# Dynamic extension orthosis for wrist, fingers and thumb

**Who and why**
- For adults with radial nerve palsy. They can close the hand but not open it.
- Worn on the forearm, it lifts the hand, fingers and thumb, and opens them again after each grip.
- Orthopaedic dealers stock it and therapists fit it, so one stock item must serve either hand.

**Use**
- No charging or power supply.
- Carries a 400 g hand centred 60 mm ahead of the wrist.
- Each digit travels 40 mm; its pull never exceeds 3 N.
- 1,000 grips a day for a year, with sweat and daily wear.
- Takes a 24 N sideways knock at the finger support and stays usable.
- The wearer fastens it with the other hand alone. Padding comes off for washing without tools.

**Fit and adjustment**
- Forearms up to 230 mm round; finger joints up to 17 mm across, thumbs up to 20 mm.
- Nothing worn on the arm reaches more than 175 mm behind the wrist, so the elbow bends freely.
- Finger support: 25 mm in height, 12 mm fore and aft, 30° in tilt. Tilt is set by fingers alone, with the hand in place.
- Thumb pull: 35° in direction, 30 mm in reach. Direction is set without tools.

**Limits**
- Mass: 320 g at most.
- Skin-contact materials assessed to ISO 10993-1.

**Business**
- 3,000 a year.
- Works cost: €60 at most.
- We are an orthopaedic workshop. Tooling money covers small moulds and cutting dies, not press tools. We can tap right-hand threads only.

---

**What a limp hand asks for**

The hand weighs 4 N at 60 mm from the wrist, so 0.24 N m must be held up. If I lift the fingers about 150 mm ahead of the wrist, 0.4 N a finger balances that. I aim for 1 N at rest, to leave something for opening stiff fingers. The ceiling is 3 N after 40 mm of travel, so the rate must stay under (3 − 1)/40 = 0.05 N/mm. The finger support carries 4 × 3 = 12 N downward, and 24 N sideways in a knock.

No charging rules out motors and leaves springs. I first consider laying them flat on the back of the hand, with cords turned down over eyelets. It is a low layout, but a right-angle turn at a friction of 0.2 multiplies the pull by 1.37 in the grip and divides it by as much on opening. A spring that gives 2.4 N at 40 mm would then load the finger with 3.3 N. Rollers would cure that at the price of one for each digit. Springs hanging straight above the fingers need neither, so I accept a tall outrigger.

Each finger spring is close-wound from 0.55 mm stainless wire, 6.5 mm outside, with 110 coils. Its rate is Gd⁴/(8D³n) = 70,000 × 0.0915/(8 × 211 × 110) = 0.035 N/mm. With 0.8 N of initial tension and 5.6 mm of stretch as fitted, it pulls 1.0 N at rest and 2.6 N after 45 mm. The thumb spring has 150 coils and pulls about 1.2 to 2.4 N. A finger spring is 78 mm long as fitted. Post, ring and sling add 33 mm, so the finger's middle hangs about 111 mm under the crossbar. That sets the height of the outrigger.

**Carrying 12 N out ahead of the wrist**

The outrigger is a chain of flat bars: a base bar on the forearm shell with a leg bent up, an upright sliding on the leg, a boom hinged to the upright, and a crossbar under the boom. In aluminium 5052 the five plates, thumb arm included, weigh roughly 105 g. Steel thinned to the same stiffness would weigh about twice that and break the mass limit.

The base bar is 24 × 3 mm. At its first screw hole the moment is at most 12 N × 185 mm = 2.2 N m. Over (24 − 4.3) × 3²/6 = 29.6 mm³ that gives 75 MPa, against a yield of 193 MPa.

Tilt must be set by fingers under load. The hinge moment is 12 N × 125.5 mm = 1.5 N m. A friction hinge with two faces at 4.5 mm radius and a friction of 0.2 would need some 840 N of clamping, which means a key, and the boom drops when it is loosened. A strut from upright to boom works on a lever of 44 to 57 mm and carries 34 N at worst. I make it a turnbuckle with M4 threads of opposite hand. Their lead angle of 3.6° locks itself. Each turn changes the length by 1.4 mm and the tilt by about 1.6°, over 33° in all. We have no left-hand tap, so that thread comes as a bought press-in bush.

Without a stop, a rod would come out eleven turns past that range, and the boom would drop towards the hand. The left-hand rod therefore has a 4.8 mm collar on its tip, inside the body. It meets the bush while 6 mm of that rod's thread and 8 mm of the other's still hold. The clevises keep both rods from turning, so one stop keeps both in. The collar sits on a right-hand M3 thread with threadlocker, and the bush tightens it by running against it.

The hinge needs no separate barrel. The boom's end is curled into two knuckles and the upright's into one between them, then all are reamed to 6.5 mm. The price shows in the side knock. The upright's tongue is 9 × 3 mm, and the crossbar stands about 130 mm from its middle. The torque is 24 × 130 = 3.1 N m, and the shear 3,120/(0.267 × 9 × 3²) = 144 MPa, against a shear yield near 111 MPa. The skin therefore yields from about 19 N. The whole section yields only at 111 × 3² × (9 − 1)/2 = 4.0 N m, or 31 N. A wider tongue would take its width from the boom's knuckles, which are 6.3 mm each.

Height is set by two M4 screws in the leg's slot, with 34 mm of travel. Two more in the boom's slot give the crossbar 14 mm. Two screws in each slot keep the parts square.

**One thumb arm for either hand**

The thumb arm swivels on a brass bush at the rear of the base bar. At 3 N and 79 mm it must hold 0.24 N m. I don't want to rely on friction for that through a year of wear, so the hub's rim has three notches 20° apart for each hand. A captive index pin fills one notch; half a turn frees the arm. The pin carries 3 × 79/17 = 14 N. A wave washer keeps the unlocked arm from flopping. For the other hand, the therapist undoes the pivot screw and moves the pin to a mirrored hole. The thumb post slides 35 mm along the arm.

**Shell, padding and straps**

The shell is ABS, 1.8 mm thick and symmetrical. Thermoformed sheet would need three bosses and four strap pegs fixed on afterwards; a small injection mould gives them in one shot. The bar is screwed to headed brass inserts that end flush with the bosses, so no plastic creeps in the clamp.

The straps are loop tape, 40 mm wide. Each hangs on two pegs, and the base bar shuts it in, so it stays put when the wearer pulls the tail with one hand. The liner is 4 mm fabric-faced foam in two panels, because one flat sheet won't take the double curve at the wrist. It presses onto two hook coins and peels off for washing. Leather slings hold the digits.

**What €60 and 3,000 a year decide**

Press tools are out, and milling the bars from solid would cost too much labour. So every plate is laser-cut, with one bend or curl where needed. Of these plates only the thumb arm sees a milling cutter, for a shallow track. The two strut clevises are identical, which makes 6,000 a year and carries a small die-casting die. Five identical posts make 15,000 a year, enough for cold heading. Pins, the hinge's closing screw, the pivot bush, and the turnbuckle's body and collar are turned. The other screws, nuts, split rings, rivets, inserts, O-ring and binding are bought. There are no cables or hoses.

**Putting it together**

Inserts and hook coins go into the shell, then the liner. The sewn straps are laid over the pegs and the base bar is screwed down on them. Index pin, spacer, thumb arm, bush, wave washer and pivot screw follow. Boom and upright are pinned on the bench and clamped to the leg. For the strut, bush and collar are screwed onto the left-hand rod, and the body is pressed over the bush. With that rod drawn out to its stop, the other is screwed in by 8 mm. Then the strut is pinned in. Crossbar, posts, springs and slings come last. A sling and its spring come off by unwinding one split ring. A new strap means lifting the base bar, which is three screws.

**Check against the brief**

- No power supply: met.
- Hand weight: met by calculation. Even with springs 0.15 N weak and the finger support set fully back and down, 3.4 N at about 120 mm gives 0.4 N m against 0.24.
- Travel and pull: met for the fingers, with 45 mm and 2.75 N from the strongest spring, if the finger support is set for 1 N at rest. Missed for the thumb: its post can be set for 1.2 N in the first notch, but the third carries it 47 mm further off, and 1.2 + (47 + 40) × 0.025 = 3.4 N.
- A year of grips: to be tested. The end loops see about 16 × 2.75 × 5.95/(π × 0.55³) = 500 MPa, moderate for hard-drawn wire. Sweat isn't answered yet: stainless screws hasten corrosion of bare aluminium, so the plates' coating has to be specified and tested along with the grips.
- Side knock: to be tested. At 24 N the tongue keeps a little twist, though the full section holds to 31 N. If that twist spoils its use, the tongue must be widened or the upright thickened.
- One-handed fastening: to be tested. Washable padding: met, as it peels off its coins by hand.
- Forearm: to be tested; I estimate that the straps reach round 260 mm. Digits: met, with slings formed for 19 and 23 mm against 17 and 20.
- Elbow: met, 154 mm behind the wrist against 175.
- Finger support: met, with 33 mm of height, 14 mm fore and aft, and 33° of tilt set by finger, against 25 mm, 12 mm and 30°.
- Thumb: reach met, with 35 mm against 30. Setting without tools met, as the index pin turns by hand. Direction missed: the arm swings 40°, but on a thumb held still that turns the pull by only about 10°. Before release, the pivot must move so that the swing carries the post across the pull, not along it, and the swing must widen: at 140 mm from the thumb, 35° takes 84 mm, and the arm's 40° gives only 54 mm. Place, swing and the pull in each notch have to be worked out for either hand.
- Either hand: met for the fit, as shell and crossbar are symmetrical and the thumb arm's notches and the base bar's pin hole are mirrored. The thumb's pull stays open until the new pivot is worked out.
- Mass: met on an estimate of 240 to 275 g against 320, to be weighed.
- ISO 10993-1: to be tested.
- Cost: not costed, so the €60 isn't shown; parts and labour have to be priced before release. Laser-cut plates, shared clevises and posts, and one shell for both hands serve it.

Some weak spots stay open. I estimate that the crossbar sags 8 to 9 mm under 12 N, and that the base bar takes a set from about 31 N of downward load. The buyer has to say what downward knock it must take; for more than 31 N, the bar must be thicker. Hinge clearance allows 0.05/9 × 125.5 = 0.7 mm of side wobble at the crossbar. The thumb arm's correction isn't in the model yet: it still has the old pivot, notches and 40° swing. With the thumb post fully in, the arm in its first notch and the thumb far across the palm, its spring may brush a strap; the corrected arm must keep it clear.

design.py (build123d, millimetres) builds the pieces and their assembly, and ends with product, the parts list, where each made piece names the folder of its shop programs. Its other words: bodies: what moves as one, the first standing still; joins: how the copies of a body hold; joints: a tree, each at 0 in the pose drawn; after: joints that move first; holds_by: the pair that keeps a setting, or hand, or load; stops: copies that meet at the end of a range; loops: pins that close a linkage; springs: their two ends; order: each copy with the way it comes from, and how far; show: about six seconds of the product at work; stands: false if it is held, hung or bolted down; mounted: what a wall, door or bench holds; slack: loose by nature, but captive; in_place: wound, tied or threaded where it sits; carries: the load of its use; yearly: how many are made in a year; spec: the ratings, loads, sizes and flows of such a product; drives: what moves each axis. Part 1 of 2:

FILE: design.py
"""Spring-loaded wrist, finger and thumb extension orthosis, set up for a right hand."""
from math import acos, asin, atan2, cos, degrees, hypot, pi, radians, sin, sqrt, tan

from build123d import *


# x points to the elbow, -y to the thumb. Heights count from the top of the base bar's foot.
FOOT_Z = 70.4
BAR_W, BASE_T, UPRIGHT_T, BOOM_T, PLATE_T = 24, 3, 3, 2.5, 2  # crossbar and thumb arm are of the plate
M4, PITCH, M4_CLEAR, SLOT_W = 4, 0.7, 4.3, 4.4  # ISO metric M4
M3, M3_PITCH, M3_CLEAR = 3, 0.5, 3.4  # ISO metric M3
NUT_H, THIN_NUT_H, M3_NUT_H = 3.2, 2, 2.4  # ISO 4032 and ISO 4035
WASHER_D, WASHER_T = 10, 0.8  # NF E 25-513, series M
M3_WASHER = (3.2, 7, 0.5)  # ISO 7089

# Base bar
LEAN, BEND_R, LEG_L = 14, 4, 90
SETBACK = BEND_R * tan(radians(90 - LEAN) / 2)
FIXING_X, PIVOT_X = (18, 66.5), 130
WINDOW_FROM, WINDOW_RIM = 5.5, 3  # lightens the disc under the thumb arm's spacer
DOME_D, DOME_H, DOME_RIM = 9.5, 2.2, 0.8
FIXING_SCREW_L, PIVOT_SCREW_L = 8, 14
INSERT_D, INSERT_FLANGE_D, INSERT_FLANGE_T = 5.6, 8, 0.8  # headed heat-set insert M4

# Upright, hinge and boom
HINGE_UP, UPRIGHT_L, UPRIGHT_TRAVEL = 134, 94, 34
KNUCKLE_W, TONGUE_W, CURL = 22.4, 9, 290
CURL_R, KNUCKLE_ID = 3.05, 6.5  # curled 0.4 small, so that stock is left for the reamer after springback
SIDE_KNOCK = 24  # newtons across the crossbar, which twist the tongue
SHIM_T, SHIM_D, SHIM_BORE, KNUCKLE_PLAY = 0.25, 11, 6.6, 0.15
FORK_W, FORK_DEPTH, NECK_L, SHOULDER = TONGUE_W + 2 * (SHIM_T + KNUCKLE_PLAY), 11, 13, 8
PIN_D, PIN_L, PIN_HEAD_D, PIN_HEAD_H = KNUCKLE_ID - 0.05, KNUCKLE_W + 0.4, 13, 1.4
PIN_TAP, PIN_DRILL, PIN_SCREW_L, RELIEF_D, DRIVER_SLOT = 9.5, 12, 8, 3, (1, 0.8)
KNURL_D, KNURL_L = KNUCKLE_ID + 0.08, 6  # keys the pin in the boom's knuckle
BOOM_L, BOOM_DROOP = 144, 10.5
LABEL_AT, LABEL_SIZE = 43.5, (60, 18, 0.15)

# Strut: a turnbuckle between two clevises
BOOM_CLEVIS, UPRIGHT_CLEVIS, CLEVIS_PITCH = 86, 62, 16
EAR_R, EAR_H = 4, 7.5
CLEVIS_W, CLEVIS_T, CLEVIS_HOLE, EAR_T, EAR_GAP, DRAFT = 9, 2.5, 4.5, 2, 2.2, 2
SINK_D, CLEVIS_SCREW_L = 2.24 * M3, 8  # ISO 10642
AXLE_D, AXLE_HOLE, AXLE_HEAD_D, AXLE_HEAD_H, AXLE_L = 2.95, 3, 5, 1, 8.6
CLIP_GROOVE, CLIP_SLOT, CLIP_T, CLIP_AT = 2.3, 0.65, 0.6, 6.7  # DIN 6799 2.3
EAR_W = EAR_GAP + 2 * EAR_T
BARREL_L, BARREL_D, BARREL_END_D, CONE_L, BAND_L, GROOVE_W, GROOVE_D = 46, 8.5, 7, 8, 10, 1, 7.5
BUSH_D, BUSH_L, BUSH_KNURL, ROD_CLEAR = 5.5, 6, 0.09, 5  # the left-hand thread is a bought bush, for want of a left-hand tap
ROD_L, ROD_THREAD = 44, 25
STOP_D, STOP_L = 4.8, 2  # a collar on the left-hand rod's tip, which can't pass the bush
EYE_T, EYE_W, EYE_L, EYE_HOLE = 0.4 * M4, 1.96 * M4, 8, 3.1
TURNS_IN = 10.5  # outward, the collar sets the turns

# Crossbar: its middle stands CROSS_AT from the hinge, along the boom; tips and posts count from that middle
CROSS_AT, CROSS_W, CROSS_TIP, CROSS_TIP_R = 125.5, 21, (13, 57.5), 8
CROSS_PITCH, CROSS_TRAVEL = 10, 14
POSTS = ((13, -57), (1.5, -20), (1.5, 20), (13, 57))
FLAT_HEAD_D, FLAT_HEAD_H, FLAT_SCREW_L = 8, 0.9, 8

# Thumb arm
ARM_ANGLE, ARM_L, HUB_R, ROOT_R, TIP_R, WAIST_R = -126.5, 79, 17, 12.5, 7, 10
ARM_SLOT_FROM, ARM_SLOT_W = 27, 8
# The post's lower washer runs in a track under the arm, which centres the post in the slot and stops it before its spring lies on the cuff.
POST_TRAVEL, TRACK_PLAY, TRACK_DEPTH = 35, 0.1, WASHER_T
TRACK_FROM, TRACK_W = ARM_L - POST_TRAVEL + TRACK_PLAY, WASHER_D + 2 * TRACK_PLAY
NOTCH_D, NOTCH_ANGLES = 4.2, (66, 86, 106)
ARM_UP, SPACER_PLAY, SPACER_BOSS_R, SPOKE_W = 3, 0.2, 6, 4
WAVE_WASHER, WAVE_GAP = (6.4, 12, 0.5), 1  # DIN 137 M6, and the room that it is pressed into
PIVOT_D, PIVOT_BORE, PIVOT_HOLE, PIVOT_L = 6, 4.2, 6.2, ARM_UP + PLATE_T + WAVE_GAP

# Index pin: its axis stands on the hub's rim. Heights count from the base bar.
INDEX_ANGLE = ARM_ANGLE - NOTCH_ANGLES[0]  # a second hole, mirrored, gives a left hand the same three settings
INDEX_D, INDEX_STEM_D, INDEX_HEAD_H, INDEX_TOP, INDEX_EDGE_R = 8, 6, 2.4, 9.4, 1
INDEX_PLAY = 0.4  # under and over the hub, whose height follows the sheets of spacer and arm
INDEX_NECK_D, INDEX_NECK_FROM, INDEX_NECK_H = 4, ARM_UP - INDEX_PLAY, PLATE_T + 2 * INDEX_PLAY
INDEX_FLAT, INDEX_MARK = 0.25, -3.2  # the flats of neck and head, from the axis toward the side that locks
INDEX_HOLE, INDEX_JOURNAL_D, INDEX_JOURNAL_L = 5, 4.9, BASE_T + 1  # leaves room for the hard coat, which keeps the pin from galling
O_RING, O_GROOVE_D, O_GROOVE_W, O_GROOVE_AT = (3.2, 1), 3.3, 1.2, -1.7  # O-ring 3.2 x 1, squeezed 15%

# Posts, rings, springs and slings
POST_HEAD_D, POST_HEAD_H, POST_THREAD, POST_L, POST_TIP_D, POST_EYE, POST_EYE_D = 7.8, 2.8, 9.3, 12.3, 3.2, 10.3, 1.8
POST_NECK, POST_CROWN_R = 1.2, 1.6
RECESS_SPAN, RECESS_W, RECESS_DEPTH = 4.2, 1, 1.8
RING_R, RING_WIRE, RING_TURN, THUMB_RING_TURN = 6.8, 1.4, 45, 52
SPRING_D, SPRING_WIRE = 6.5, 0.55
LOOP_R = (SPRING_D - SPRING_WIRE) / 2
# Close-wound, with initial tension in newtons. Over the stroke a finger spring pulls 1.0 to 2.6 N, and the thumb spring 1.2 to 2.4 N.
INITIAL_TENSION, TENSION_TOLERANCE = 0.8, 0.15
FINGER_COILS, FINGER_FITTED = 110, 78
THUMB_COILS, THUMB_FITTED = 150, 112
FINGER_FREE, THUMB_FREE = (round(coils * SPRING_WIRE + 4 * LOOP_R, 1) for coils in (FINGER_COILS, THUMB_COILS))
STROKE, PULL = 45, 3  # a digit's travel, and the most in newtons that its spring may pull
SLING_T, SLING_W, SLING_BAND, SLING_GAP, SLING_TIP_R, SLING_TOP = 1, 29, 22, 7, 8, 12
SLING_KNEE, SLING_BEND_R = 4, 3
FINGER, THUMB = (19, 17.5, 11), (23, 20, 12)  # across the digit; from the rivet to its middle, and to the sling's shoulders
RIVET_HEAD_D, RIVET_HEAD_H, CLINCH_D, CLINCH_H, RIVET_BORE = 7.5, 1, 5, 0.7, 2
RIVET_D, RIVET_HOLE, SLEEVE_D = 3, 3.2, 4.5
RIVET_GRIP = SLING_GAP + 2 * SLING_T
# For each digit as worn: the way of its pull, the way of its rivet, and how far the sling leans about the rivet.
DIGITS = {"index": ((5, -11, -88), (1, -8, 0), 0), "middle": ((-4, -6, -89), (-1, 8, 0), 0), "ring finger": ((6, -9, -88), (0, 1, 0), 0),
          "little": ((19, 0, -87), (1, 3, 0), 10), "thumb": ((-114, -35, -28), (0, 2, 3), -30)}

# Shell: a shallow crown between two flanks; ahead of the wrist it rises and widens into a lip.
WALL, PASSAGE, STRAP_T = 1.8, 3, 1
FLANK_Y, FLANK_R, CROWN, RIM_DOWN = 18, 22, 1.5, 13
CROWN_Z = -BASE_T - PASSAGE
FLANK_Z = CROWN_Z - CROWN - FLANK_R
WRIST_X, LIFT, SPLAY, BLEND, LIP_CROWN = 4, 8, 11, 18, 3.5
NOSE = ((-58, 0), (-56.5, 17), (-51.5, 31), (-42, 40), (-29, 43.5), (-10, 45))
TAIL = ((147, 0), (145.5, 16), (141.5, 28), (135, 34.5), (125, 37.5), (110, 39.5))
VENT_D, VENTS = 8, ((-35, 0), (-6, 23), (20, 23))
STRAP_VENTS = tuple((x, 23) for x in (33, 44, 55, 78, 89, 100))
BOSS_D, BOSS_R, PAD_D, PAD_H = 10, 0.8, 11, 0.4
RIB_X, RIB_T, RIB_L = (8, *FIXING_X, PIVOT_X), 1.4, BAR_W - 2  # the base bar lies on these across its width
INSERT_L = PASSAGE + WALL + PAD_H

# Liner: two die-cut panels with a seam at the wrist, since one flat sheet takes no double curve
# Rows: distance round from the middle, front edge, rear edge.
LINER_T, LINER_ROWS, SIDE_H, TAPER = 4, 48, 4.2, 4
BELLY_R, BELLY_ANGLE = 27, 65  # the underside of the arm
LINER_Z = CROWN_Z - WALL - CROWN - LINER_T / 2
CUFF_ROWS = ((0, 0, 152), (18, 0, 150), (28, 0, 145), (41, 0, 136), (55, 0, 129), (63, 2, 125), (70, 9, 119), (74, 17, 111), (75.5, 27, 100))
PAD_ROWS = ((0, -67, 0), (9, -66, 0), (18, -63.5, 0), (26, -58, 0.3), (34, -49, 1.2), (41, -36, 2.9), (49, -20, 5.4), (56, -5, 7.8), (61, 7, 9.5))
TAPE_T, TAPE_LAP, TAPE_NOSE, TAPE_PINCH, TAPE_STATIONS = 0.8, 4, 2.2, 0.5, 90
STITCH_AT, STITCH_W, STITCH_DEPTH, JOINT_L, JOINT_T = 2.4, 0.8, 0.4, 12, 0.6
COIN_D, COIN_T, COIN_X = 16, 1.5, (42, 98)

# Straps of loop tape, pile outward. One end wraps the tab's anchor bar and is box-stitched to itself; the strap runs under the base bar,
# where both layers hang on two pegs of the shell, round the arm, through its loop and back, and the hook tip on its free end grips the pile beneath.
STRAP_W, STRAP_GAP, STRAP_CROWN_R, STRAP_BULGE = 40, 5, 100, 4
FREE_END, END_L = 60, 2  # degrees that the free end runs up the other side of the arm, and the straight at either end
HOOK_L, HOOK_T = 50, 1
WRIST_LOOP_ANGLE, FOREARM_LOOP_ANGLE, LOOP_DOWN = 25, 58, 7
SEAM = BAR_W / 2  # y at which the sewn end stops
PEG_D, PEG_R, PEG_CORE, PEG_PITCH, PEG_HOLE = 5, 0.5, 2.6, 16, 6  # the base bar lies on the pegs, and so shuts the straps in
STRAP_X = (STRAP_W + STRAP_GAP) / 2
PEG_X = [FIXING_X[1] + strap * STRAP_X + side * PEG_PITCH / 2 for strap in (-1, 1) for side in (-1, 1)]
BUCKLE_SPAN, BUCKLE_W, BUCKLE_WIRE = 49, 9, 3.4
TAB_L, TAB_W, TAB_T = 63, 25, 2.4
ANCHOR_SLOT = 1.6
ANCHOR_FROM = (BUCKLE_W + BUCKLE_WIRE) / 2 + ANCHOR_SLOT

UP = (Align.CENTER, Align.CENTER, Align.MIN)
DOWN = (Align.CENTER, Align.CENTER, Align.MAX)


def way(angle):
    return Vector(cos(radians(angle)), sin(radians(angle)))


def belt(rolls):
    """A strip drawn taut over rolls (x, y, radius of its middle; negative turns right, 0 is an end): its start, heading and runs (straight, angle, radius)."""
    lines = []
    for (x0, y0, r0), (x1, y1, r1) in zip(rolls, rolls[1:]):
        apart = hypot(x1 - x0, y1 - y0)
        lines.append((degrees(atan2(y1 - y0, x1 - x0) - asin((r1 - r0) / apart)), sqrt(apart**2 - (r1 - r0) ** 2)))
    runs = [(length, (after - heading) % (360 if r > 0 else -360), abs(r)) for (heading, length), (after, _), (_, _, r) in zip(lines, lines[1:], rolls[1:])]
    return rolls[0][:2], lines[0][0], [*runs, (lines[-1][1], 0, 0)]


def strip(start, heading, runs, thick):
    """The side view of a bent strip."""
    at, edges = Vector(start), []
    across = lambda point, angle: [point + way(angle + 90) * side * thick / 2 for side in (1, -1)]
    edges.append(Edge.make_line(*across(at, heading)))
    for length, angle, radius in runs:
        if length:
            end = at + way(heading) * length
            edges += map(Edge.make_line, across(at, heading), across(end, heading))
            at = end
        if angle:
            inward = radius if angle > 0 else -radius
            centre = at + way(heading + 90) * inward
            stations = [across(centre - way(a + 90) * inward, a) for a in (heading, heading + angle / 2, heading + angle)]
            edges += map(Edge.make_three_point_arc, *stations)
            heading += angle
            at = centre - way(heading + 90) * inward
    return Face(Wire.combine([*edges, Edge.make_line(*across(at, heading))])[0])


def taper(x0, r0, x1, r1):
    """Two circles on the x axis and the tangents between them."""
    a = degrees(acos((r0 - r1) / (x1 - x0)))
    near, far = Vector(x0, 0), Vector(x1, 0)
    with BuildSketch() as outline:
        with BuildLine():
            ThreePointArc(near + way(a) * r0, (x0 - r0, 0), near + way(-a) * r0)
            Line(near + way(-a) * r0, far + way(-a) * r1)
            ThreePointArc(far + way(-a) * r1, (x1 + r1, 0), far + way(a) * r1)
            Line(far + way(a) * r1, near + way(a) * r0)
        make_face()
    return outline.sketch


# ---- Outrigger


def foot_outline():
    with BuildSketch() as outline:
        with Locations((SETBACK, 0)):
            Rectangle(PIVOT_X - SETBACK, BAR_W, align=(Align.MIN, Align.CENTER))
        with Locations((PIVOT_X, 0)):
            Circle(HUB_R)
        fillet([v for v in outline.vertices() if abs(abs(v.Y) - BAR_W / 2) < 0.01 and v.X > PIVOT_X / 2], 4)
        with Locations(*[(x, 0) for x in (*FIXING_X, PIVOT_X)]):
            Circle(M4_CLEAR / 2, mode=Mode.SUBTRACT)
        with BuildSketch(mode=Mode.SUBTRACT) as window:
            with Locations((PIVOT_X, 0)):
                Circle(HUB_R - WINDOW_RIM)
            split(bisect_by=Plane.YZ.offset(PIVOT_X + WINDOW_FROM))
            fillet([v for v in window.vertices() if abs(v.Y) > 1], 2)
    return outline.sketch


def leg_outline():
    top = HINGE_UP - UPRIGHT_CLEVIS + CLEVIS_PITCH / 2
    with BuildSketch() as outline:
        with Locations((SETBACK, 0)):
            Rectangle(LEG_L - BAR_W / 2 - SETBACK, BAR_W, align=(Align.MIN, Align.CENTER))
        with Locations((LEG_L - BAR_W / 2, 0)):
            Circle(BAR_W / 2)
        with Locations((top - (CLEVIS_PITCH + UPRIGHT_TRAVEL) / 2, 0)):
            SlotOverall(CLEVIS_PITCH + UPRIGHT_TRAVEL + M4, SLOT_W, mode=Mode.SUBTRACT)
    return outline.sketch


LEG = Rot(0, -90 - LEAN, 0)  # x runs up the leg, z out of its front
INDEX_HOLES = [Vector(PIVOT_X, 0) + way(side * INDEX_ANGLE) * HUB_R for side in (1, -1)]


def make_base_bar():
    with BuildPart() as bar:
        extrude(foot_outline(), -BASE_T)
        extrude(LEG * leg_outline(), BASE_T, dir=Plane(LEG).z_dir)
        extrude(Plane.XZ * strip((SETBACK, -BASE_T / 2), 180, [(0, LEAN - 90, BEND_R + BASE_T / 2)], BASE_T), BAR_W / 2, both=True)
        with Locations(*INDEX_HOLES):
            Hole(INDEX_HOLE / 2)  # reamed
    return bar.part


def knuckle(y, width, thick):
    """A curl round the y axis, from a bar that lies below it and runs toward -x."""
    curl = strip((0, -CURL_R - thick / 2), 0, [(0, CURL, CURL_R + thick / 2)], thick)
    return Solid.extrude(Pos(0, y - width / 2, 0) * (Plane.XZ * curl), (0, width, 0))


def upright_outline(tongue=0):
    with BuildSketch() as outline:
        with Locations((-SHOULDER, 0)):
            Rectangle(UPRIGHT_L - SHOULDER, BAR_W, align=(Align.MAX, Align.CENTER))
        fillet(outline.vertices().group_by(Axis.X)[0], 6)
        fillet(outline.vertices().group_by(Axis.X)[-1], 4)
        with Locations((-SHOULDER, 0)):
            Rectangle(SHOULDER + tongue, TONGUE_W, align=(Align.MIN, Align.CENTER))
        fillet([v for v in outline.vertices() if abs(v.X + SHOULDER) < 0.01 and abs(v.Y) < TONGUE_W / 2 + 0.01], 2)
        with Locations((-UPRIGHT_CLEVIS, 0)), GridLocations(CLEVIS_PITCH, 0, 2, 1):
            Circle(M4_CLEAR / 2, mode=Mode.SUBTRACT)
    return outline.sketch


def make_upright():
    with BuildPart() as upright:
        extrude(Pos(0, 0, -CURL_R) * upright_outline(), UPRIGHT_T, dir=(0, 0, -1))
        add(knuckle(0, TONGUE_W, UPRIGHT_T))
        with Locations(Plane.XZ):
            Hole(KNUCKLE_ID / 2)  # reamed
    return upright.part


def boom_outline(tongue=0):
    with BuildSketch() as outline:
        with BuildLine():
            side = [(tongue, KNUCKLE_W / 2), (2 - NECK_L, KNUCKLE_W / 2), (-NECK_L - 1, BAR_W / 2), (BAR_W / 2 - BOOM_L, BAR_W / 2)]
            Polyline(*[(x, -y) for x, y in side[::-1]], *side)
            ThreePointArc(side[-1], (-BOOM_L, 0), (side[-1][0], -BAR_W / 2))
        make_face()
        with Locations((-FORK_DEPTH, 0)):
            Rectangle(FORK_DEPTH + tongue + 1, FORK_W, align=(Align.MIN, Align.CENTER), mode=Mode.SUBTRACT)
        fillet([v for v in outline.vertices() if abs(v.X + FORK_DEPTH) < 0.01 and abs(v.Y) < FORK_W / 2 + 0.01], 1.5)
        with Locations((CROSS_TRAVEL / 2 - CROSS_AT, 0)):
            SlotOverall(CROSS_PITCH + CROSS_TRAVEL + M4, SLOT_W, mode=Mode.SUBTRACT)
    return outline.sketch


def make_boom():
    """Drawn underside up, as it is curled."""
    with BuildPart() as boom:
        extrude(Pos(0, 0, -CURL_R) * boom_outline(), BOOM_T, dir=(0, 0, -1))
        for side in (1, -1):
            add(knuckle(side * (KNUCKLE_W + FORK_W) / 4, (KNUCKLE_W - FORK_W) / 2, BOOM_T))
        with Locations(Plane.XZ):
            Hole(KNUCKLE_ID / 2)  # reamed in line
        with Locations(Pos(-BOOM_CLEVIS, 0, -CURL_R - BOOM_T) * Rot(180, 0, 0)), GridLocations(CLEVIS_PITCH, 0, 2, 1):
            CounterSinkHole(M3_CLEAR / 2, SINK_D / 2, counter_sink_angle=90)
    return boom.part


def crossbar_outline():
    """A crescent: two arcs, each tangent to the round tips."""
    tip = Vector(CROSS_TIP)
    touch = []
    for apex, r in ((-CROSS_W / 2, -CROSS_TIP_R), (CROSS_W / 2, CROSS_TIP_R)):
        sag = tip.X - apex
        radius = (tip.Y**2 + sag**2 - r**2) / (2 * (sag + r))
        touch.append(tip + (Vector(apex + radius, 0) - tip).normalized() * r)
    front, back = touch
    with BuildSketch() as outline:
        with BuildLine():
            ThreePointArc((front.X, -front.Y), (-CROSS_W / 2, 0), front)
            ThreePointArc((back.X, -back.Y), (CROSS_W / 2, 0), back)
            for side in (1, -1):
                ThreePointArc((front.X, side * front.Y), (tip.X, side * (tip.Y + CROSS_TIP_R)), (back.X, side * back.Y))
        make_face()
        with Locations(*POSTS, (-CROSS_PITCH / 2, 0), (CROSS_PITCH / 2, 0)):
            Circle(M4_CLEAR / 2, mode=Mode.SUBTRACT)
    return outline.sketch


def make_crossbar():
    with BuildPart() as crossbar:
        extrude(crossbar_outline(), PLATE_T, dir=(0, 0, 1))
    return crossbar.part


def thumb_arm_outline():
    with BuildSketch() as outline:
        Circle(HUB_R)
        add(taper(0, ROOT_R, ARM_L, TIP_R))
        fillet([v for v in outline.vertices() if 0 < v.X < HUB_R], WAIST_R)
        add(taper(ARM_SLOT_FROM, ARM_SLOT_W / 2, ARM_L - (SLOT_W - M4) / 2, SLOT_W / 2), mode=Mode.SUBTRACT)
        Circle(PIVOT_HOLE / 2, mode=Mode.SUBTRACT)
        with Locations(*[way(side * angle) * HUB_R for angle in NOTCH_ANGLES for side in (1, -1)]):  # three index notches for each hand
            Circle(NOTCH_D / 2, mode=Mode.SUBTRACT)
    return outline.sketch


def make_thumb_arm():
    with BuildPart() as arm:
        extrude(thumb_arm_outline(), PLATE_T, dir=(0, 0, 1))
        with BuildSketch():
            with Locations(((TRACK_FROM + ARM_L) / 2, 0)):
                SlotCenterToCenter(ARM_L - TRACK_FROM, TRACK_W)
        extrude(amount=TRACK_DEPTH, mode=Mode.SUBTRACT)
    return arm.part


def spacer_outline():
    with BuildSketch() as outline:
        Circle(HUB_R)
        Circle((PIVOT_D + SPACER_PLAY) / 2, mode=Mode.SUBTRACT)
        with Locations((HUB_R, 0)):
            Circle((INDEX_D + SPACER_PLAY) / 2, mode=Mode.SUBTRACT)
        with BuildSketch(mode=Mode.SUBTRACT) as windows:
            Circle(HUB_R - WINDOW_RIM)
            Circle(SPACER_BOSS_R, mode=Mode.SUBTRACT)
            Rectangle(2 * HUB_R, SPOKE_W, mode=Mode.SUBTRACT)
            with Locations((HUB_R, 0)):
                Circle((INDEX_D + SPACER_PLAY) / 2 + WINDOW_RIM, mode=Mode.SUBTRACT)
            fillet([v for v in windows.vertices() if abs(v.Y) > 1], 1.5)
    return outline.sketch


def make_arm_spacer():
    """A friction disc that bears the hub at its middle and all round its rim; the index pin's collar keeps it from turning."""
    with BuildPart() as spacer:
        extrude(spacer_outline(), ARM_UP, dir=(0, 0, 1))
    return spacer.part


def make_index_pin():
    """Its half-round neck fills a notch of the hub; half a turn brings the flat to the rim and frees the arm. Its collar lies under the hub, so it can't come out."""
    neck_to, head_from = INDEX_NECK_FROM + INDEX_NECK_H, INDEX_TOP - INDEX_HEAD_H
    with BuildPart() as pin:
        with BuildSketch(Plane.XZ):
            for d, z0, z1 in ((INDEX_JOURNAL_D, -INDEX_JOURNAL_L, 0), (INDEX_D, 0, INDEX_NECK_FROM), (INDEX_NECK_D, INDEX_NECK_FROM, neck_to),
                              (INDEX_STEM_D, neck_to, head_from), (INDEX_D, head_from, INDEX_TOP)):
                with Locations((0, z0)):
                    Rectangle(d / 2, z1 - z0, align=Align.MIN)
            with Locations((O_GROOVE_D / 2, O_GROOVE_AT)):
                Rectangle(INDEX_D, O_GROOVE_W, align=(Align.MIN, Align.CENTER), mode=Mode.SUBTRACT)
        revolve(axis=Axis.Z)
        chamfer(pin.edges().sort_by(Axis.Z)[0], 0.4)
        fillet(pin.edges().sort_by(Axis.Z)[-1], INDEX_EDGE_R)  # the head is knurled
        with Locations((INDEX_FLAT, 0, INDEX_NECK_FROM), (INDEX_MARK, 0, head_from)):
            Box(INDEX_D, INDEX_D, INDEX_NECK_H, align=(Align.MAX, Align.CENTER, Align.MIN), mode=Mode.SUBTRACT)
    return pin.part


def make_pivot_bush():
    """The rear screw clamps it to the base bar, chamfer down, and the thumb arm turns on it."""
    with BuildPart() as bush:
        Cylinder(PIVOT_D / 2, PIVOT_L, align=UP)
        chamfer(bush.edges().sort_by(Axis.Z)[-1], 0.2)
        Hole(PIVOT_BORE / 2)
    return bush.part


def make_hinge_pin():
    with BuildPart() as pin:
        with BuildSketch(Plane.XZ):
            Polygon((0, -PIN_HEAD_H), (PIN_HEAD_D / 2, -PIN_HEAD_H), (PIN_HEAD_D / 2, 0), (KNURL_D / 2, 0), (KNURL_D / 2, KNURL_L),
                    (PIN_D / 2, KNURL_L + 0.4), (PIN_D / 2, PIN_L), (0, PIN_L), align=None)
        revolve(axis=Axis.Z)
        chamfer(pin.edges().filter_by(GeomType.CIRCLE).group_by(Axis.Z)[0] + pin.edges().filter_by(GeomType.CIRCLE).group_by(Axis.Z)[-1], 0.3)
        with Locations((0, 0, PIN_L)):
            Hole(M4 / 2, PIN_TAP)  # tapped M4
            Hole((M4 - PITCH) / 2, PIN_DRILL)
    return pin.part


def make_hinge_screw():
    with BuildPart() as screw:
        Cylinder(PIN_HEAD_D / 2, PIN_HEAD_H, align=DOWN)
        Cylinder(M4 / 2, PIN_SCREW_L, align=UP)
        chamfer(screw.edges().filter_by(GeomType.CIRCLE).group_by(Axis.Z)[0], 0.3)
        chamfer(screw.edges().filter_by(GeomType.CIRCLE).group_by(Axis.Z)[-1], 0.5)
        Cylinder(M4 / 2, 2 * PITCH, align=UP, mode=Mode.SUBTRACT)
        Cylinder(RELIEF_D / 2, 2 * PITCH, align=UP)  # thread relief
        with Locations((0, 0, -PIN_HEAD_H)):
            Box(2 * PIN_HEAD_D, *DRIVER_SLOT, align=UP, mode=Mode.SUBTRACT)
    return screw.part


# ---- Strut


def make_clevis(drilled=True):
    slope = tan(radians(DRAFT))
    with BuildPart() as clevis:
        with BuildSketch():
            SlotCenterToCenter(CLEVIS_PITCH, CLEVIS_W)
        extrude(amount=CLEVIS_T, taper=DRAFT)
        with BuildPart() as ears:
            with BuildSketch(Plane.XZ):
                with BuildLine():
                    shoulder = Vector(0, EAR_H) + way(DRAFT) * EAR_R
                    root = shoulder.X + (shoulder.Y - CLEVIS_T) * slope
                    Polyline((-shoulder.X, shoulder.Y), (-root, CLEVIS_T), (root, CLEVIS_T), shoulder)
                    ThreePointArc(shoulder, (0, EAR_H + EAR_R), (-shoulder.X, shoulder.Y))
                make_face()
            extrude(amount=CLEVIS_W, both=True)
            with BuildSketch(Plane.YZ):
                for side in (1, -1):
                    with Locations((side * (EAR_GAP + EAR_T) / 2, EAR_H)):
                        Trapezoid(EAR_T + 2 * EAR_H * slope, 2 * EAR_H, 90 - DRAFT)
            extrude(amount=CLEVIS_PITCH, both=True, mode=Mode.INTERSECT)
        with GridLocations(CLEVIS_PITCH, 0, 2, 1):
            Cone(CLEVIS_HOLE / 2, CLEVIS_HOLE / 2 + CLEVIS_T * slope, CLEVIS_T, align=UP, mode=Mode.SUBTRACT)
        if drilled:
            with Locations(Plane.XZ.shift_origin((0, 0, EAR_H))):
                Hole(AXLE_HOLE / 2)
    return clevis.part


def make_clevis_pin():
    with BuildPart() as pin:
        Cylinder(AXLE_HEAD_D / 2, AXLE_HEAD_H, align=DOWN)
        Cylinder(AXLE_D / 2, AXLE_L, align=UP)
        chamfer(pin.edges().filter_by(GeomType.CIRCLE).group_by(Axis.Z)[-1], 0.3)
        with Locations((0, 0, CLIP_AT)):
            Cylinder(AXLE_D, CLIP_SLOT, align=UP, mode=Mode.SUBTRACT)
            Cylinder(CLIP_GROOVE / 2, CLIP_SLOT, align=UP)
    return pin.part


def make_rod(tip=0):
    """M4 eye rod along z, its eye at the origin; one is threaded right-hand and one left-hand, with an M3 tip for its stop."""
    flat_to, round_from = EYE_L - EYE_W / 2, EYE_L - EYE_W / 2 + 1.2 * M4
    with BuildPart() as rod:
        with BuildSketch(Plane.XY.offset(flat_to)):
            Rectangle(EYE_W, EYE_T)
        with BuildSketch(Plane.XY.offset(round_from)):
            Circle(M4 / 2)
        loft()
        with BuildSketch(Plane.XZ):
            Circle(EYE_W / 2)
            Rectangle(EYE_W, flat_to, align=(Align.CENTER, Align.MIN))
            Circle(EYE_HOLE / 2, mode=Mode.SUBTRACT)
        extrude(amount=EYE_T / 2, both=True)
        with Locations((0, 0, round_from)):
            Cylinder(M4 / 2, ROD_L - tip - round_from, align=UP)
        if tip:
            with Locations((0, 0, ROD_L - tip)):
                Cylinder(M3 / 2, tip, align=UP)
        chamfer(rod.edges().sort_by(Axis.Z)[-1], 0.4)
    return rod.part


def make_rod_stop():
    """Its thread is right-hand, so that the bush tightens it when the turnbuckle is run out against it."""
    with BuildPart() as stop:
        Cylinder(STOP_D / 2, STOP_L, align=UP)
        Hole(M3 / 2)  # tapped M3
    return stop.part


def make_barrel():
    """The turnbuckle's body: three knurled bands between two cones; tapped M4 below, bored for the left-hand bush above."""
    end = BARREL_L / 2
    with BuildPart() as barrel:
        with BuildSketch(Plane.XZ):
            Polygon((M4 / 2, 0.4 - end), (M4 / 2 + 0.4, -end), (BARREL_END_D / 2, -end), (BARREL_D / 2, CONE_L - end), (BARREL_D / 2, end - CONE_L),
                    (BARREL_END_D / 2, end), (BUSH_D / 2 + 0.2, end), (BUSH_D / 2, end - 0.2), (BUSH_D / 2, end - BUSH_L), (ROD_CLEAR / 2, end - BUSH_L),
                    (ROD_CLEAR / 2, 0), (M4 / 2, 0), align=None)
            with Locations((GROOVE_D / 2, BAND_L / 2), (GROOVE_D / 2, -BAND_L / 2)):
                Rectangle(BARREL_D, GROOVE_W, align=(Align.MIN, Align.CENTER), mode=Mode.SUBTRACT)
        revolve(axis=Axis.Z)
    return barrel.part


# ---- Posts, springs and slings


def recess_outline():
    a, b = RECESS_SPAN / 2, RECESS_W / 2
    return [(x * c - y * s, x * s + y * c) for c, s in ((1, 0), (0, 1), (-1, 0), (0, -1)) for x, y in ((a, -b), (a, b), (b, b))]


def make_post():
    with BuildPart() as post:
        with BuildSketch(Plane.XZ):
            with BuildLine():
                Polyline((POST_HEAD_D / 2 - POST_CROWN_R, POST_HEAD_H), (0, POST_HEAD_H), (0, -POST_L), (POST_TIP_D / 2, -POST_L), (POST_TIP_D / 2, -POST_THREAD),
                         (M4 / 2, 0.4 - POST_THREAD), (M4 / 2, 0), (POST_HEAD_D / 2, 0), (POST_HEAD_D / 2, POST_HEAD_H - POST_CROWN_R))
                RadiusArc((POST_HEAD_D / 2, POST_HEAD_H - POST_CROWN_R), (POST_HEAD_D / 2 - POST_CROWN_R, POST_HEAD_H), -POST_CROWN_R)
            make_face()
        revolve(axis=Axis.Z)
        with BuildSketch(Plane.XY.offset(POST_HEAD_H)):
            Polygon(*recess_outline(), align=None)
        extrude(amount=-RECESS_DEPTH, mode=Mode.SUBTRACT)
        with Locations(Plane.YZ.shift_origin((0, 0, -POST_EYE))):
            Hole(POST_EYE_D / 2)
    return post.part


def make_spring(length, coils):
    body = length - 4 * LOOP_R + SPRING_WIRE
    wall = (coils + 1) * pi * SPRING_WIRE**2 / 4 / body
    with BuildPart() as spring:
        with Locations((0, 0, length / 2)):
            Cylinder(SPRING_D / 2, body)
            Hole(SPRING_D / 2 - wall)
        for z, inward in ((LOOP_R, 1), (length - LOOP_R, -1)):
            with Locations(Pos(0, 0, z) * Rot(90, 0, 0)):
                Torus(LOOP_R, SPRING_WIRE / 2)
            with Locations((0, 0, z + inward * (LOOP_R + 0.1))):
                Box(SPRING_D - wall, SPRING_WIRE + 0.1, SPRING_WIRE)
        Box(2 * SPRING_D, 2 * SPRING_D, length, align=UP, mode=Mode.INTERSECT)
    return spring.part


def make_finger_spring():
    return make_spring(FINGER_FITTED, FINGER_COILS)


def make_thumb_spring():
    return make_spring(THUMB_FITTED, THUMB_COILS)


def sling_path(digit):
    across, down, _ = digit
    cheek, knee = (SLING_GAP + SLING_T) / 2, SLING_BEND_R + SLING_T / 2
    return belt([(-cheek, SLING_TOP, 0), (-cheek - knee, -SLING_KNEE, -knee), (0, -down, (across + SLING_T) / 2), (cheek + knee, -SLING_KNEE, -knee), (cheek, SLING_TOP, 0)])


def sling_waist(digit):
    """How far under the rivet the sling's edges have closed in to the band's width."""
    across, down, _ = digit
    return down + across / 2 + SLING_T + 0.5


def sling_front(digit):
    """Seen along the rivet: a round tip that widens to the shoulders, and narrows again under the digit."""
    centre = Vector(0, SLING_TOP - SLING_TIP_R)
    corner = Vector(SLING_W / 2, -digit[2])
    reach = corner - centre
    touch = centre + way(degrees(atan2(reach.Y, reach.X) + acos(SLING_TIP_R / reach.length))) * SLING_TIP_R
    with BuildSketch() as outline:
        with BuildLine():
            Polyline((-touch.X, touch.Y), (-corner.X, corner.Y), *[(side * SLING_BAND / 2, -sling_waist(digit)) for side in (-1, 1)], corner, touch)
            ThreePointArc(touch, (0, SLING_TOP), (-touch.X, touch.Y))
        make_face()
        Circle(RIVET_HOLE / 2, mode=Mode.SUBTRACT)
    return outline.sketch


def make_sling(digit=FINGER):
    with BuildPart() as sling:
        extrude(Plane.YZ * strip(*sling_path(digit), SLING_T), SLING_W, both=True)
        extrude(Plane.XZ * sling_front(digit), SLING_W, both=True, mode=Mode.INTERSECT)
    return sling.part


def make_thumb_sling():
    return make_sling(THUMB)


# ---- Shell


def ahead(x):
    """How far x lies ahead of the wrist, eased in over the blend."""
    d = WRIST_X - x
    return max(d, 0) if abs(d) >= BLEND else (d + BLEND) ** 2 / (4 * BLEND)


def shell_form(inset):
    """The solid under the shell's outer face, or under a face that lies inset within it."""
    sections = []
    for x in range(-80, 171, 10):
        y, z = FLANK_Y + ahead(x) * tan(radians(SPLAY)), FLANK_Z + ahead(x) * tan(radians(LIFT))
        crown, r = CROWN + (LIP_CROWN - CROWN) * (ahead(x) / (WRIST_X - NOSE[0][0])) ** 2, FLANK_R - inset
        join = 90 - 2 * degrees(atan2(crown, y))
        side = [Vector(y, z) + way(a) * r for a in (-inset, join / 2, join)]
        other = [Vector(-p.X, p.Y) for p in side]
        edges = [Edge.make_three_point_arc(*side), Edge.make_three_point_arc(side[2], (0, z + r + crown), other[2]),
                 Edge.make_three_point_arc(*other[::-1]), Edge.make_line(other[0], side[0])]
        sections.append(Plane.YZ.offset(x) * Wire(edges))
    return Solid.make_loft(sections)


def shell_plan():
    """The outline seen from above, with 1.5 degrees of draft."""
    levels = []
    for z in (-30, 15):
        grow = -(z - CROWN_Z) * tan(radians(1.5))
        nose, tail = ([Vector(x + out * grow, y * (1 + grow / 40), z) for x, y in (*((x, -y) for x, y in end[:0:-1]), *end)] for end, out in ((NOSE, -1), (TAIL, 1)))
        levels.append(Wire([Edge.make_spline(nose), Edge.make_line(nose[-1], tail[-1]), Edge.make_spline(tail[::-1]), Edge.make_line(tail[0], nose[0])]))
    return Solid.make_loft(levels, ruled=True)


def below_rim():
    """All that lies under the rim, which is also the mould's parting."""
    rim = [Vector(x, CROWN_Z - RIM_DOWN + ahead(x) * tan(radians(LIFT))) for x in (-100, WRIST_X - BLEND, WRIST_X + BLEND, 190)]
    with BuildPart() as below:
        with BuildSketch(Plane.XZ):
            with BuildLine():
                Bezier(rim[1], (WRIST_X, rim[2].Y), rim[2])
                Polyline(rim[2], rim[3], (rim[3].X, -60), (rim[0].X, -60), rim[0], rim[1])
            make_face()
        extrude(amount=80, both=True)
    return below.part


def shell_room():
    """The hollow under the shell, less the flat pads that the inserts' flanges bear on."""
    with BuildPart() as room:
        add(shell_form(WALL))
        with Locations(*[(x, 0, CROWN_Z - WALL - PAD_H) for x in (*FIXING_X, PIVOT_X)]):
            Cone(PAD_D / 2, PAD_D / 2 + 4, 1, align=UP, mode=Mode.SUBTRACT)
    return room.part


def shell_outside():
    """The shell before it is hollowed: trimmed, with its bosses, ribs and pegs."""
    with BuildPart() as outside:
        add(shell_form(0))
        add(shell_plan(), mode=Mode.INTERSECT)
        with BuildSketch(Plane.XY.offset(-BASE_T)):
            with Locations(*[(x, 0) for x in RIB_X]):
                SlotOverall(RIB_L, RIB_T, rotation=90)
        extrude(amount=-PASSAGE - 1, taper=-1)
        fillet(outside.edges(Select.NEW), BOSS_R)
        for x in (*FIXING_X, PIVOT_X):
            with Locations((x, 0, -BASE_T)):
                Cone(BOSS_D / 2 + 0.1, BOSS_D / 2, PASSAGE + 1, align=DOWN)  # leaves the straps a passage under the bar
            fillet(outside.edges(Select.NEW), BOSS_R)
        with Locations(*[(x, 0, -BASE_T) for x in PEG_X]):
            Cone(PEG_D / 2, PEG_D / 2 - 0.1, PASSAGE + 1, align=DOWN)
        fillet(outside.edges(Select.NEW), PEG_R)
    return outside.part


def shell_holes():
    """The inserts' seats, the pegs' cores and the vents; their pins stand on the mould's core."""
    with BuildPart() as holes:
        with Locations(*[(x, 0, -BASE_T - INSERT_L / 2) for x in (*FIXING_X, PIVOT_X)]):
            Cylinder(INSERT_D / 2, INSERT_L + 2)
        with Locations(*[(x, 0, -BASE_T - INSERT_L / 2) for x in PEG_X]):
            Cone(PEG_CORE / 2 + 0.1, PEG_CORE / 2 - 0.1, INSERT_L + 2)
        with Locations(*{(x, side * y, CROWN_Z) for x, y in VENTS + STRAP_VENTS for side in (1, -1)}):
            Cone(VENT_D / 2 + 0.4, VENT_D / 2 - 0.4, 24)
    return holes.part


def make_shell():
    with BuildPart() as shell:
        add(shell_outside())
        add(shell_holes(), mode=Mode.SUBTRACT)
        add(below_rim(), mode=Mode.SUBTRACT)
        add(shell_room(), mode=Mode.SUBTRACT)
    return shell.part


# ---- Liner

CUFF_AT = Pos(WRIST_X, 0, LINER_Z)
PAD_AT = CUFF_AT * Rot(0, LIFT, 0)
CUFF, PAD = (CUFF_ROWS, 0, TAPER), (PAD_ROWS, -SPLAY, -SPLAY)  # rows, and the slant of each of the two rolls


def rolls_of(panel):
    """The two rolls on each side of a panel: where each begins at the seam, its slant, its middle radius and its angle."""
    _, upper, lower = panel
    flank = FLANK_R - WALL - LINER_T / 2
    belly = FLANK_Y + (flank * pi / 2 + SIDE_H) / cos(radians(upper))
    return (FLANK_Y, upper, flank, 90), (belly, lower, BELLY_R - LINER_T / 2, BELLY_ANGLE)


def flat_rows(panel, count):
    """Straight lines of the flat panel that stay straight when it is rolled, from its middle to one edge: (front point, rear point)."""
    rows, upper, lower = panel
    curve = Edge.make_spline([Vector(r) for r in (*((-t, a, b) for t, a, b in rows[:0:-1]), *rows)])
    belly, lines = rolls_of(panel)[1][0], []
    for k in range(count + 1):
        t, front, rear = curve @ (0.5 + k / (2 * count))
        slant = upper * min(t / FLANK_Y, 1) + (lower - upper) * min(max((t - belly) / SIDE_H + 1, 0), 1)
        lines.append([(x, t + x * tan(radians(slant))) for x in (front, rear)])
    return lines


def rolled(panel, x, y, height):
    """Where a point of the flat panel, so high above its middle, lies once the panel is rolled."""
    point = Vector(x, abs(y), height)
    for begin, slant, radius, angle in rolls_of(panel)[::-1]:
        line = Plane((0, begin, 0), x_dir=way(slant), z_dir=(0, 0, 1))
        along, over, high = line.to_local_coords(point)
        if over > 0:
            a = min(over / radius, radians(angle))
            rest = over - a * radius
            point = line.from_local_coords((along, (radius + high) * sin(a) + rest * cos(a), (radius + high) * cos(a) - rest * sin(a) - radius))
    return Vector(point.X, point.Y if y >= 0 else -point.Y, point.Z)


def make_panel(panel):
    half = flat_rows(panel, LINER_ROWS)
    lines = [[(x, -y) for x, y in line] for line in half[:0:-1]] + half
    sections = [Wire.make_polygon([rolled(panel, *end, side * LINER_T / 2) for end, side in ((front, 1), (rear, 1), (rear, -1), (front, -1))]) for front, rear in lines]
    with BuildPart() as liner:
        add(Solid.make_loft(sections))
    return liner.part


def make_cuff_liner():
    return make_panel(CUFF)


def make_hand_liner():
    return make_panel(PAD)


def tape_section(extra):
    """The tape's fold, drawn in on both faces by its row of stitches."""
    inner = LINER_T / 2 - TAPE_PINCH
    outer = inner + TAPE_T + extra
    leg = [(outer, 0), (outer, STITCH_AT - STITCH_W / 2), (outer - STITCH_DEPTH, STITCH_AT), (outer, STITCH_AT + STITCH_W / 2), (outer, TAPE_LAP), (inner, TAPE_LAP), (inner, 0)]
    return Wire([Edge.make_three_point_arc((outer, 0), (0, -TAPE_NOSE - extra), (-outer, 0)),
                 *Wire.make_polygon([*[(-x, y) for x, y in leg], *leg[::-1]], close=False).edges()])


def make_binding():
    """Tape folded over the edge of both panels, all round; at the nose one end laps over the other."""
    pad, cuff = flat_rows(PAD, 16), flat_rows(CUFF, 24)
    hem = [tuple(a + (b - a) * k / 6 for a, b in zip(*cuff[-1])) for k in range(1, 6)]
    cuff_edge = [front for front, _ in cuff if front[0] > LINER_T] + hem + [rear for _, rear in cuff[::-1]]
    marks = [[(at * Pos(rolled(panel, x, y, high))).position for high in (0, 1)]
             for panel, at, edge in ((PAD, PAD_AT, [front for front, _ in pad]), (CUFF, CUFF_AT, cuff_edge)) for x, y in edge]
    path = Edge.make_spline([mark for mark, _ in marks], tangents=[(0, 1, 0), (0, -1, 0)])
    stations = []
    for k in range(TAPE_STATIONS + 1):
        at, along = path @ (k / TAPE_STATIONS), path % (k / TAPE_STATIONS)
        normal = sum(((above - mark) / ((mark - at).length ** 4 + 10) for mark, above in marks), Vector())
        stations.append(Plane(at, x_dir=normal - along * normal.dot(along), z_dir=along))
    step = path.length / TAPE_STATIONS
    with BuildPart() as binding:
        add(Solid.make_loft([at * tape_section(0) for at in stations]).mirror(Plane.XZ))
        add(Solid.make_loft([at * tape_section(JOINT_T * max(1 - (k * step / JOINT_L) ** 2, 0)) for k, at in enumerate(stations)]))
    return binding.part


# ---- Straps


def loop_seat(angle):
    """The middle of a strap's loop in the section (y, z), on the -y flank, and the ways out of it and down along it."""
    out, down = way(90 + angle), way(180 + angle)
    return Vector(-FLANK_Y, FLANK_Z) + out * (FLANK_R + STRAP_T + TAB_T / 2 + 0.05) + down * LOOP_DOWN, out, down


def belly_centre(x):
    """The middle of the arm's lower curve on the +y side, under the strap at x."""
    return Vector(FLANK_Y + FLANK_R - WALL - BELLY_R, FLANK_Z - SIDE_H - (x + STRAP_W / 4 - WRIST_X) * tan(radians(TAPER)))


def strap_path(x, angle):
    half = STRAP_T / 2
    middle, out, down = loop_seat(angle)
    crown, flank, belly = Vector(0, CROWN_Z - STRAP_CROWN_R), Vector(-FLANK_Y, FLANK_Z), belly_centre(x)
    back = Vector(-belly.X, belly.Y)
    edge, second, lap = TAB_T / 2 + half, STRAP_T + half + 0.05, BELLY_R + STRAP_T + HOOK_T + half
    slant = degrees(asin((SEAM - END_L) / STRAP_CROWN_R))
    sewn = [(crown + way(90 - slant) * (STRAP_CROWN_R + second) + way(-slant) * END_L, 0), (crown, STRAP_CROWN_R + second)]
    anchor = [(middle - down * (TAB_W - TAB_T) / 2, edge), (middle - down * (ANCHOR_FROM + TAB_T / 2), edge)]
    round_arm = [(flank, -FLANK_R - half), (crown, -STRAP_CROWN_R - half), (Vector(FLANK_Y, FLANK_Z), -FLANK_R - half), (belly, -BELLY_R - half), (back, -BELLY_R - half)]
    if angle > 45:  # a low loop leaves the flank to the sewn end, a high one to the free end
        sewn.append((flank, FLANK_R + second))
    else:
        round_arm.append((flank, -FLANK_R - half))
    through_loop = [(middle + down * BUCKLE_W / 2, BUCKLE_WIRE / 2 + half), (middle + down * (TAB_W - TAB_T) / 2, edge)]
    back_again = [(back - Vector(STRAP_BULGE, 0), lap), (belly, lap), (belly + way(FREE_END - 90) * lap + way(FREE_END) * END_L, 0)]
    return belt([(p.X, p.Y, r) for p, r in sewn + anchor + round_arm + through_loop + back_again])


WRIST_STRAP, FOREARM_STRAP = (FIXING_X[1] - STRAP_X, WRIST_LOOP_ANGLE), (FIXING_X[1] + STRAP_X, FOREARM_LOOP_ANGLE)
STRAP_NOTCH = BOSS_D + 2 * BOSS_R + 0.2

def make_strap(x, angle):
    with BuildPart() as strap:
        extrude(Plane.YZ * strip(*strap_path(x, angle), STRAP_T), STRAP_W / 2, both=True)
        with Locations((-STRAP_X, 0, CROWN_Z)):
            Cylinder(STRAP_NOTCH / 2, 2 * PASSAGE, mode=Mode.SUBTRACT)  # clears the middle boss
        with Locations((0, 0, CROWN_Z)), GridLocations(PEG_PITCH, 0, 2, 1):
            Cylinder(PEG_HOLE / 2, 2 * PASSAGE, mode=Mode.SUBTRACT)  # hot-cut, which seals their edges
    return strap.part


def make_wrist_strap():
    return make_strap(*WRIST_STRAP)


def make_forearm_strap():
    return make_strap(*FOREARM_STRAP)


def hook_path():
    """About the middle of the arm's lower curve."""
    radius = BELLY_R + STRAP_T + HOOK_T / 2
    straight = HOOK_L - radians(FREE_END) * radius - END_L
    return (-straight, -radius), 0, [(straight, FREE_END, radius), (END_L, 0, 0)]


def make_hook_tip():
    with BuildPart() as tip:
        extrude(Plane.YZ * strip(*hook_path(), HOOK_T), STRAP_W / 2, both=True)
    return tip.part


def make_strap_loop():
    with BuildPart() as loop:
        with BuildSketch(mode=Mode.PRIVATE) as middle:
            SlotOverall(BUCKLE_SPAN, BUCKLE_W)
        with BuildSketch(Plane.YZ):
            with Locations((BUCKLE_W / 2, 0)):
                Circle(BUCKLE_WIRE / 2)
        sweep(path=middle.wire())
    return loop.part


def tab_blank():
    with BuildPart() as tab:
        with BuildSketch():
            SlotOverall(TAB_L, TAB_W)
            with Locations((0, ANCHOR_FROM / 2)):
                RectangleRounded(STRAP_W + 2, ANCHOR_FROM, 1, mode=Mode.SUBTRACT)  # parts the anchor bar from the loop
        extrude(amount=TAB_T / 2, both=True)
        fillet([e for e in tab.edges() if abs(e.center().Z) > 1], 0.9)
        with BuildSketch():
            SlotOverall(BUCKLE_SPAN, BUCKLE_W)
        extrude(amount=TAB_T, both=True, mode=Mode.SUBTRACT)
    return tab.part


def make_loop_tab():
    """The buckle's rigid frame, moulded round the loop: the strap's sewn end wraps its anchor bar, and the free end its other rim and the loop together."""
    with BuildPart() as tab:
        add(tab_blank())
        add(make_strap_loop(), mode=Mode.SUBTRACT)
    return tab.part


# ---- Bought parts


def washer(bore, outside, thick):
    with BuildPart() as ring:
        Cylinder(outside / 2, thick, align=UP)
        Hole(bore / 2)
    return ring.part


def nut(high, d=M4):
    with BuildPart() as hexagon:
        with BuildSketch():
            RegularPolygon({M3: 5.5, M4: 7}[d] / 2, 6, major_radius=False)
            Circle(d / 2, mode=Mode.SUBTRACT)
        extrude(amount=high)
    return hexagon.part


def screw(length, head_d, head_h, key, crown=0, rim_h=0.3, dome_r=1.1 * M4):
    """An M4 socket screw; a domed head rises from its rim to a crown of that diameter."""
    with BuildPart() as bolt:
        with BuildSketch(Plane.XZ):
            with BuildLine():
                rim = (head_d / 2, rim_h if crown else head_h - 0.3)
                top = ((crown or head_d - 0.6) / 2, head_h)
                Polyline(top, (0, head_h), (0, -length), (M4 / 2 - 0.4, -length), (M4 / 2, 0.4 - length), (M4 / 2, 0), (head_d / 2, 0), rim)
                RadiusArc(rim, top, -dome_r if crown else -0.3)
            make_face()
        revolve(axis=Axis.Z)
        with BuildSketch(Plane.XY.offset(head_h)):
            RegularPolygon(key / 2, 6, major_radius=False)
        extrude(amount=-0.35 * M4, mode=Mode.SUBTRACT)
    return bolt.part


def button_screw(length):
    """ISO 7380."""
    return screw(length, 1.9 * M4, 0.55 * M4, 2.5, crown=3.1)


def truss_screw(length):
    return screw(length, DOME_D, DOME_H, 2.5, crown=3.1, rim_h=DOME_RIM, dome_r=8)


def sunk_screw():
    """ISO 10642."""
    with BuildPart() as bolt:
        with BuildSketch(Plane.XZ):
            Polygon((0, 0), (0, -CLEVIS_SCREW_L), (M3 / 2 - 0.3, -CLEVIS_SCREW_L), (M3 / 2, 0.3 - CLEVIS_SCREW_L), (M3 / 2, (M3 - SINK_D) / 2), (SINK_D / 2, 0), align=None)
        revolve(axis=Axis.Z)
        with BuildSketch():
            RegularPolygon(1, 6, major_radius=False)
        extrude(amount=-1.1, mode=Mode.SUBTRACT)
    return bolt.part


def o_ring(bore, cord):
    with BuildPart() as ring:
        Torus((bore + cord) / 2, cord / 2)
    return ring.part


def insert():
    """Melted in from inside the shell; its end lies flush with the boss, so that the screw clamps the base bar to brass and not to plastic."""
    with BuildPart() as bush:
        Cylinder(INSERT_D / 2, INSERT_L, align=DOWN)
        with Locations((0, 0, -INSERT_L)):
            Cylinder(INSERT_FLANGE_D / 2, INSERT_FLANGE_T, align=DOWN)
        Hole(M4 / 2)
    return bush.part


def label():
    with BuildPart() as plate:
        with BuildSketch():
            RectangleRounded(*LABEL_SIZE[:2], 1)
        extrude(amount=LABEL_SIZE[2])
    return plate.part


def e_clip():
    with BuildPart() as clip:
        with BuildSketch():
            Circle(3)
            Circle(CLIP_GROOVE / 2, mode=Mode.SUBTRACT)
            Polygon((0, -0.95), (3.5, -1.3), (3.5, 1.3), (0, 0.95), align=None, mode=Mode.SUBTRACT)
        extrude(amount=CLIP_T)
    return clip.part


def split_ring():
    with BuildPart() as ring:
        Torus(RING_R, RING_WIRE / 2)
    return ring.part


def rivet():
    """As set: its hollow end is rolled over the washer, and draws both cheeks of the sling tight against the sleeve."""
    end = -RIVET_GRIP - M3_WASHER[2]
    with BuildPart() as pin:
        with BuildSketch(Plane.XZ):
            with BuildLine():
                Polyline((0, RIVET_HEAD_H), (0, end + 1.5), (RIVET_BORE / 2, end + 1.5), (RIVET_BORE / 2, end))
                ThreePointArc((RIVET_BORE / 2, end), ((RIVET_BORE + CLINCH_D) / 4, end - CLINCH_H), (CLINCH_D / 2, end))
                Polyline((CLINCH_D / 2, end), (RIVET_D / 2, end), (RIVET_D / 2, 0), (RIVET_HEAD_D / 2, 0), (RIVET_HEAD_D / 2, 0.4))
                TangentArc((0, RIVET_HEAD_H), (RIVET_HEAD_D / 2, 0.4), tangent=(1, 0))
            make_face()
        revolve(axis=Axis.Z)
    return pin.part


# ---- Places, as worn

BASE = Pos(0, 0, FOOT_Z)
UPRIGHT = BASE * LEG * Pos(HINGE_UP, 0, BASE_T + UPRIGHT_T + CURL_R)
HINGE = UPRIGHT.position
BOOM = Pos(HINGE) * Rot(0, -BOOM_DROOP, 0)
LOWER_CLEVIS = UPRIGHT * Pos(-UPRIGHT_CLEVIS, 0, -CURL_R)
UPPER_CLEVIS = BOOM * Pos(-BOOM_CLEVIS, 0, CURL_R) * Rot(0, 180, 0)
LOWER_EYE, UPPER_EYE = ((clevis * Pos(0, 0, EAR_H)).position for clevis in (LOWER_CLEVIS, UPPER_CLEVIS))
STRUT_L, STRUT_WAY = (UPPER_EYE - LOWER_EYE).length, (UPPER_EYE - LOWER_EYE).normalized()
STRUT = Location(Plane(LOWER_EYE, x_dir=Vector(0, 1, 0).cross(STRUT_WAY), z_dir=STRUT_WAY))
TURNS_OUT = (ROD_L - STOP_L - BUSH_L - (STRUT_L - BARREL_L) / 2) / PITCH  # until the rod's stop meets the bush
CROSSBAR = BOOM * Pos(-CROSS_AT, 0, CURL_R - PLATE_T)
ARM = BASE * Pos(PIVOT_X, 0, ARM_UP) * Rot(0, 0, ARM_ANGLE)
INDEX = BASE * Pos(INDEX_HOLES[0]) * Rot(0, 0, INDEX_ANGLE + 180)
FINGER_SEATS = [CROSSBAR * Pos(x, y, 0) for x, y in POSTS]
THUMB_SEAT = ARM * Pos(ARM_L, 0, 0)
POST_AT = [*(seat * Pos(0, 0, PLATE_T + THIN_NUT_H + POST_NECK) * Rot(0, 0, RING_TURN) for seat in FINGER_SEATS),
           THUMB_SEAT * Pos(0, 0, PLATE_T + WASHER_T + THIN_NUT_H + POST_NECK + TRACK_DEPTH) * Rot(0, 0, THUMB_RING_TURN)]


def hung(post, pull, rivet, lean, length):
    """Ring, spring and sling in a line from a post's eye: their places."""
    eye = Plane(post * Pos(0, 0, -POST_EYE))
    pull, rivet = Vector(pull).normalized(), Vector(rivet)
    down = (pull - eye.x_dir * pull.dot(eye.x_dir)).normalized()
    centre = eye.origin + down * (RING_R + 0.1)
    top = centre + pull * (RING_R - (RING_WIRE + SPRING_WIRE) / 2)
    pin = top + pull * (length - (SLEEVE_D + SPRING_WIRE) / 2)
    finger, square = pull.cross(rivet).normalized(), pull.cross(eye.x_dir).normalized()
    loops = finger * 2 + square * (1 if square.dot(finger) > 0 else -1)  # the spring's loops turn between ring and rivet
    return (Location(Plane(centre, x_dir=eye.x_dir, z_dir=eye.x_dir.cross(down))), Location(Plane(top, x_dir=loops, z_dir=pull)),
            Location(Plane(pin, x_dir=finger, z_dir=-pull)) * Rot(0, lean, 0))


FITTED = (FINGER_FITTED,) * 4 + (THUMB_FITTED,)
RING_AT, SPRING_AT, SLING_AT = zip(*(hung(post, *ways, length) for post, ways, length in zip(POST_AT, DIGITS.values(), FITTED)))
WRIST_STRAP_AT = BASE * Pos(WRIST_STRAP[0], 0, 0) * Rot(0, 0, 180)
FOREARM_STRAP_AT = BASE * Pos(FOREARM_STRAP[0], 0, 0)
LOOP_AT = [strap * Pos(0, loop_seat(angle)[0].X, loop_seat(angle)[0].Y) * Rot(angle, 0, 0)
           for strap, angle in ((WRIST_STRAP_AT, WRIST_LOOP_ANGLE), (FOREARM_STRAP_AT, FOREARM_LOOP_ANGLE))]
HOOK_AT = [strap * Pos(0, belly_centre(x).X, belly_centre(x).Y) for strap, x in ((WRIST_STRAP_AT, WRIST_STRAP[0]), (FOREARM_STRAP_AT, FOREARM_STRAP[0]))]

if __name__ == "__main__":
    flip, across, flats = Rot(180, 0, 0), Rot(-90, 0, 0), Rot(0, 0, 90)
    pair = [Pos(side * CLEVIS_PITCH / 2, 0, 0) for side in (1, -1)]
    cross_pair = [CROSSBAR * Pos(side * CROSS_PITCH / 2, 0, 0) for side in (-1, 1)]
    axles = [clevis * Pos(0, -EAR_W / 2 - 0.1, EAR_H) * across for clevis in (LOWER_CLEVIS, UPPER_CLEVIS)]
    clevis, clevis_pin, rod, post, sling, finger_spring = make_clevis(), make_clevis_pin(), make_rod(), make_post(), make_sling(), make_finger_spring()
    strap_loop, loop_tab, hook_tip = make_strap_loop(), make_loop_tab(), make_hook_tip()
    full_nut, thin_nut, m4_washer = nut(NUT_H), nut(THIN_NUT_H), washer(M4_CLEAR, WASHER_D, WASHER_T)
    assembly = Compound(children=[
        BASE * make_shell(),  # Shell-1
        BASE * make_base_bar(),  # Base bar-1
        *[BASE * Pos(x, 0, -BASE_T) * insert() for x in (*FIXING_X, PIVOT_X)],  # Insert
        *[BASE * Pos(x, 0, 0) * truss_screw(FIXING_SCREW_L) for x in FIXING_X],  # Fixing screw
        BASE * Pos(PIVOT_X, 0, PIVOT_L) * flip * make_pivot_bush(),  # Pivot bush-1
        BASE * Pos(PIVOT_X, 0, 0) * Rot(0, 0, INDEX_ANGLE) * make_arm_spacer(),  # Arm spacer-1
        BASE * Pos(PIVOT_X, 0, PIVOT_L - (WAVE_GAP + WAVE_WASHER[2]) / 2) * washer(*WAVE_WASHER),  # Wave washer-1
        BASE * Pos(PIVOT_X, 0, PIVOT_L) * truss_screw(PIVOT_SCREW_L),  # Pivot screw-1
        INDEX * make_index_pin(),  # Index pin-1
        INDEX * Pos(0, 0, O_GROOVE_AT) * o_ring(*O_RING),  # O-ring-1
        ARM * make_thumb_arm(),  # Thumb arm-1
        BASE * CUFF_AT * make_cuff_liner(),  # Cuff liner-1
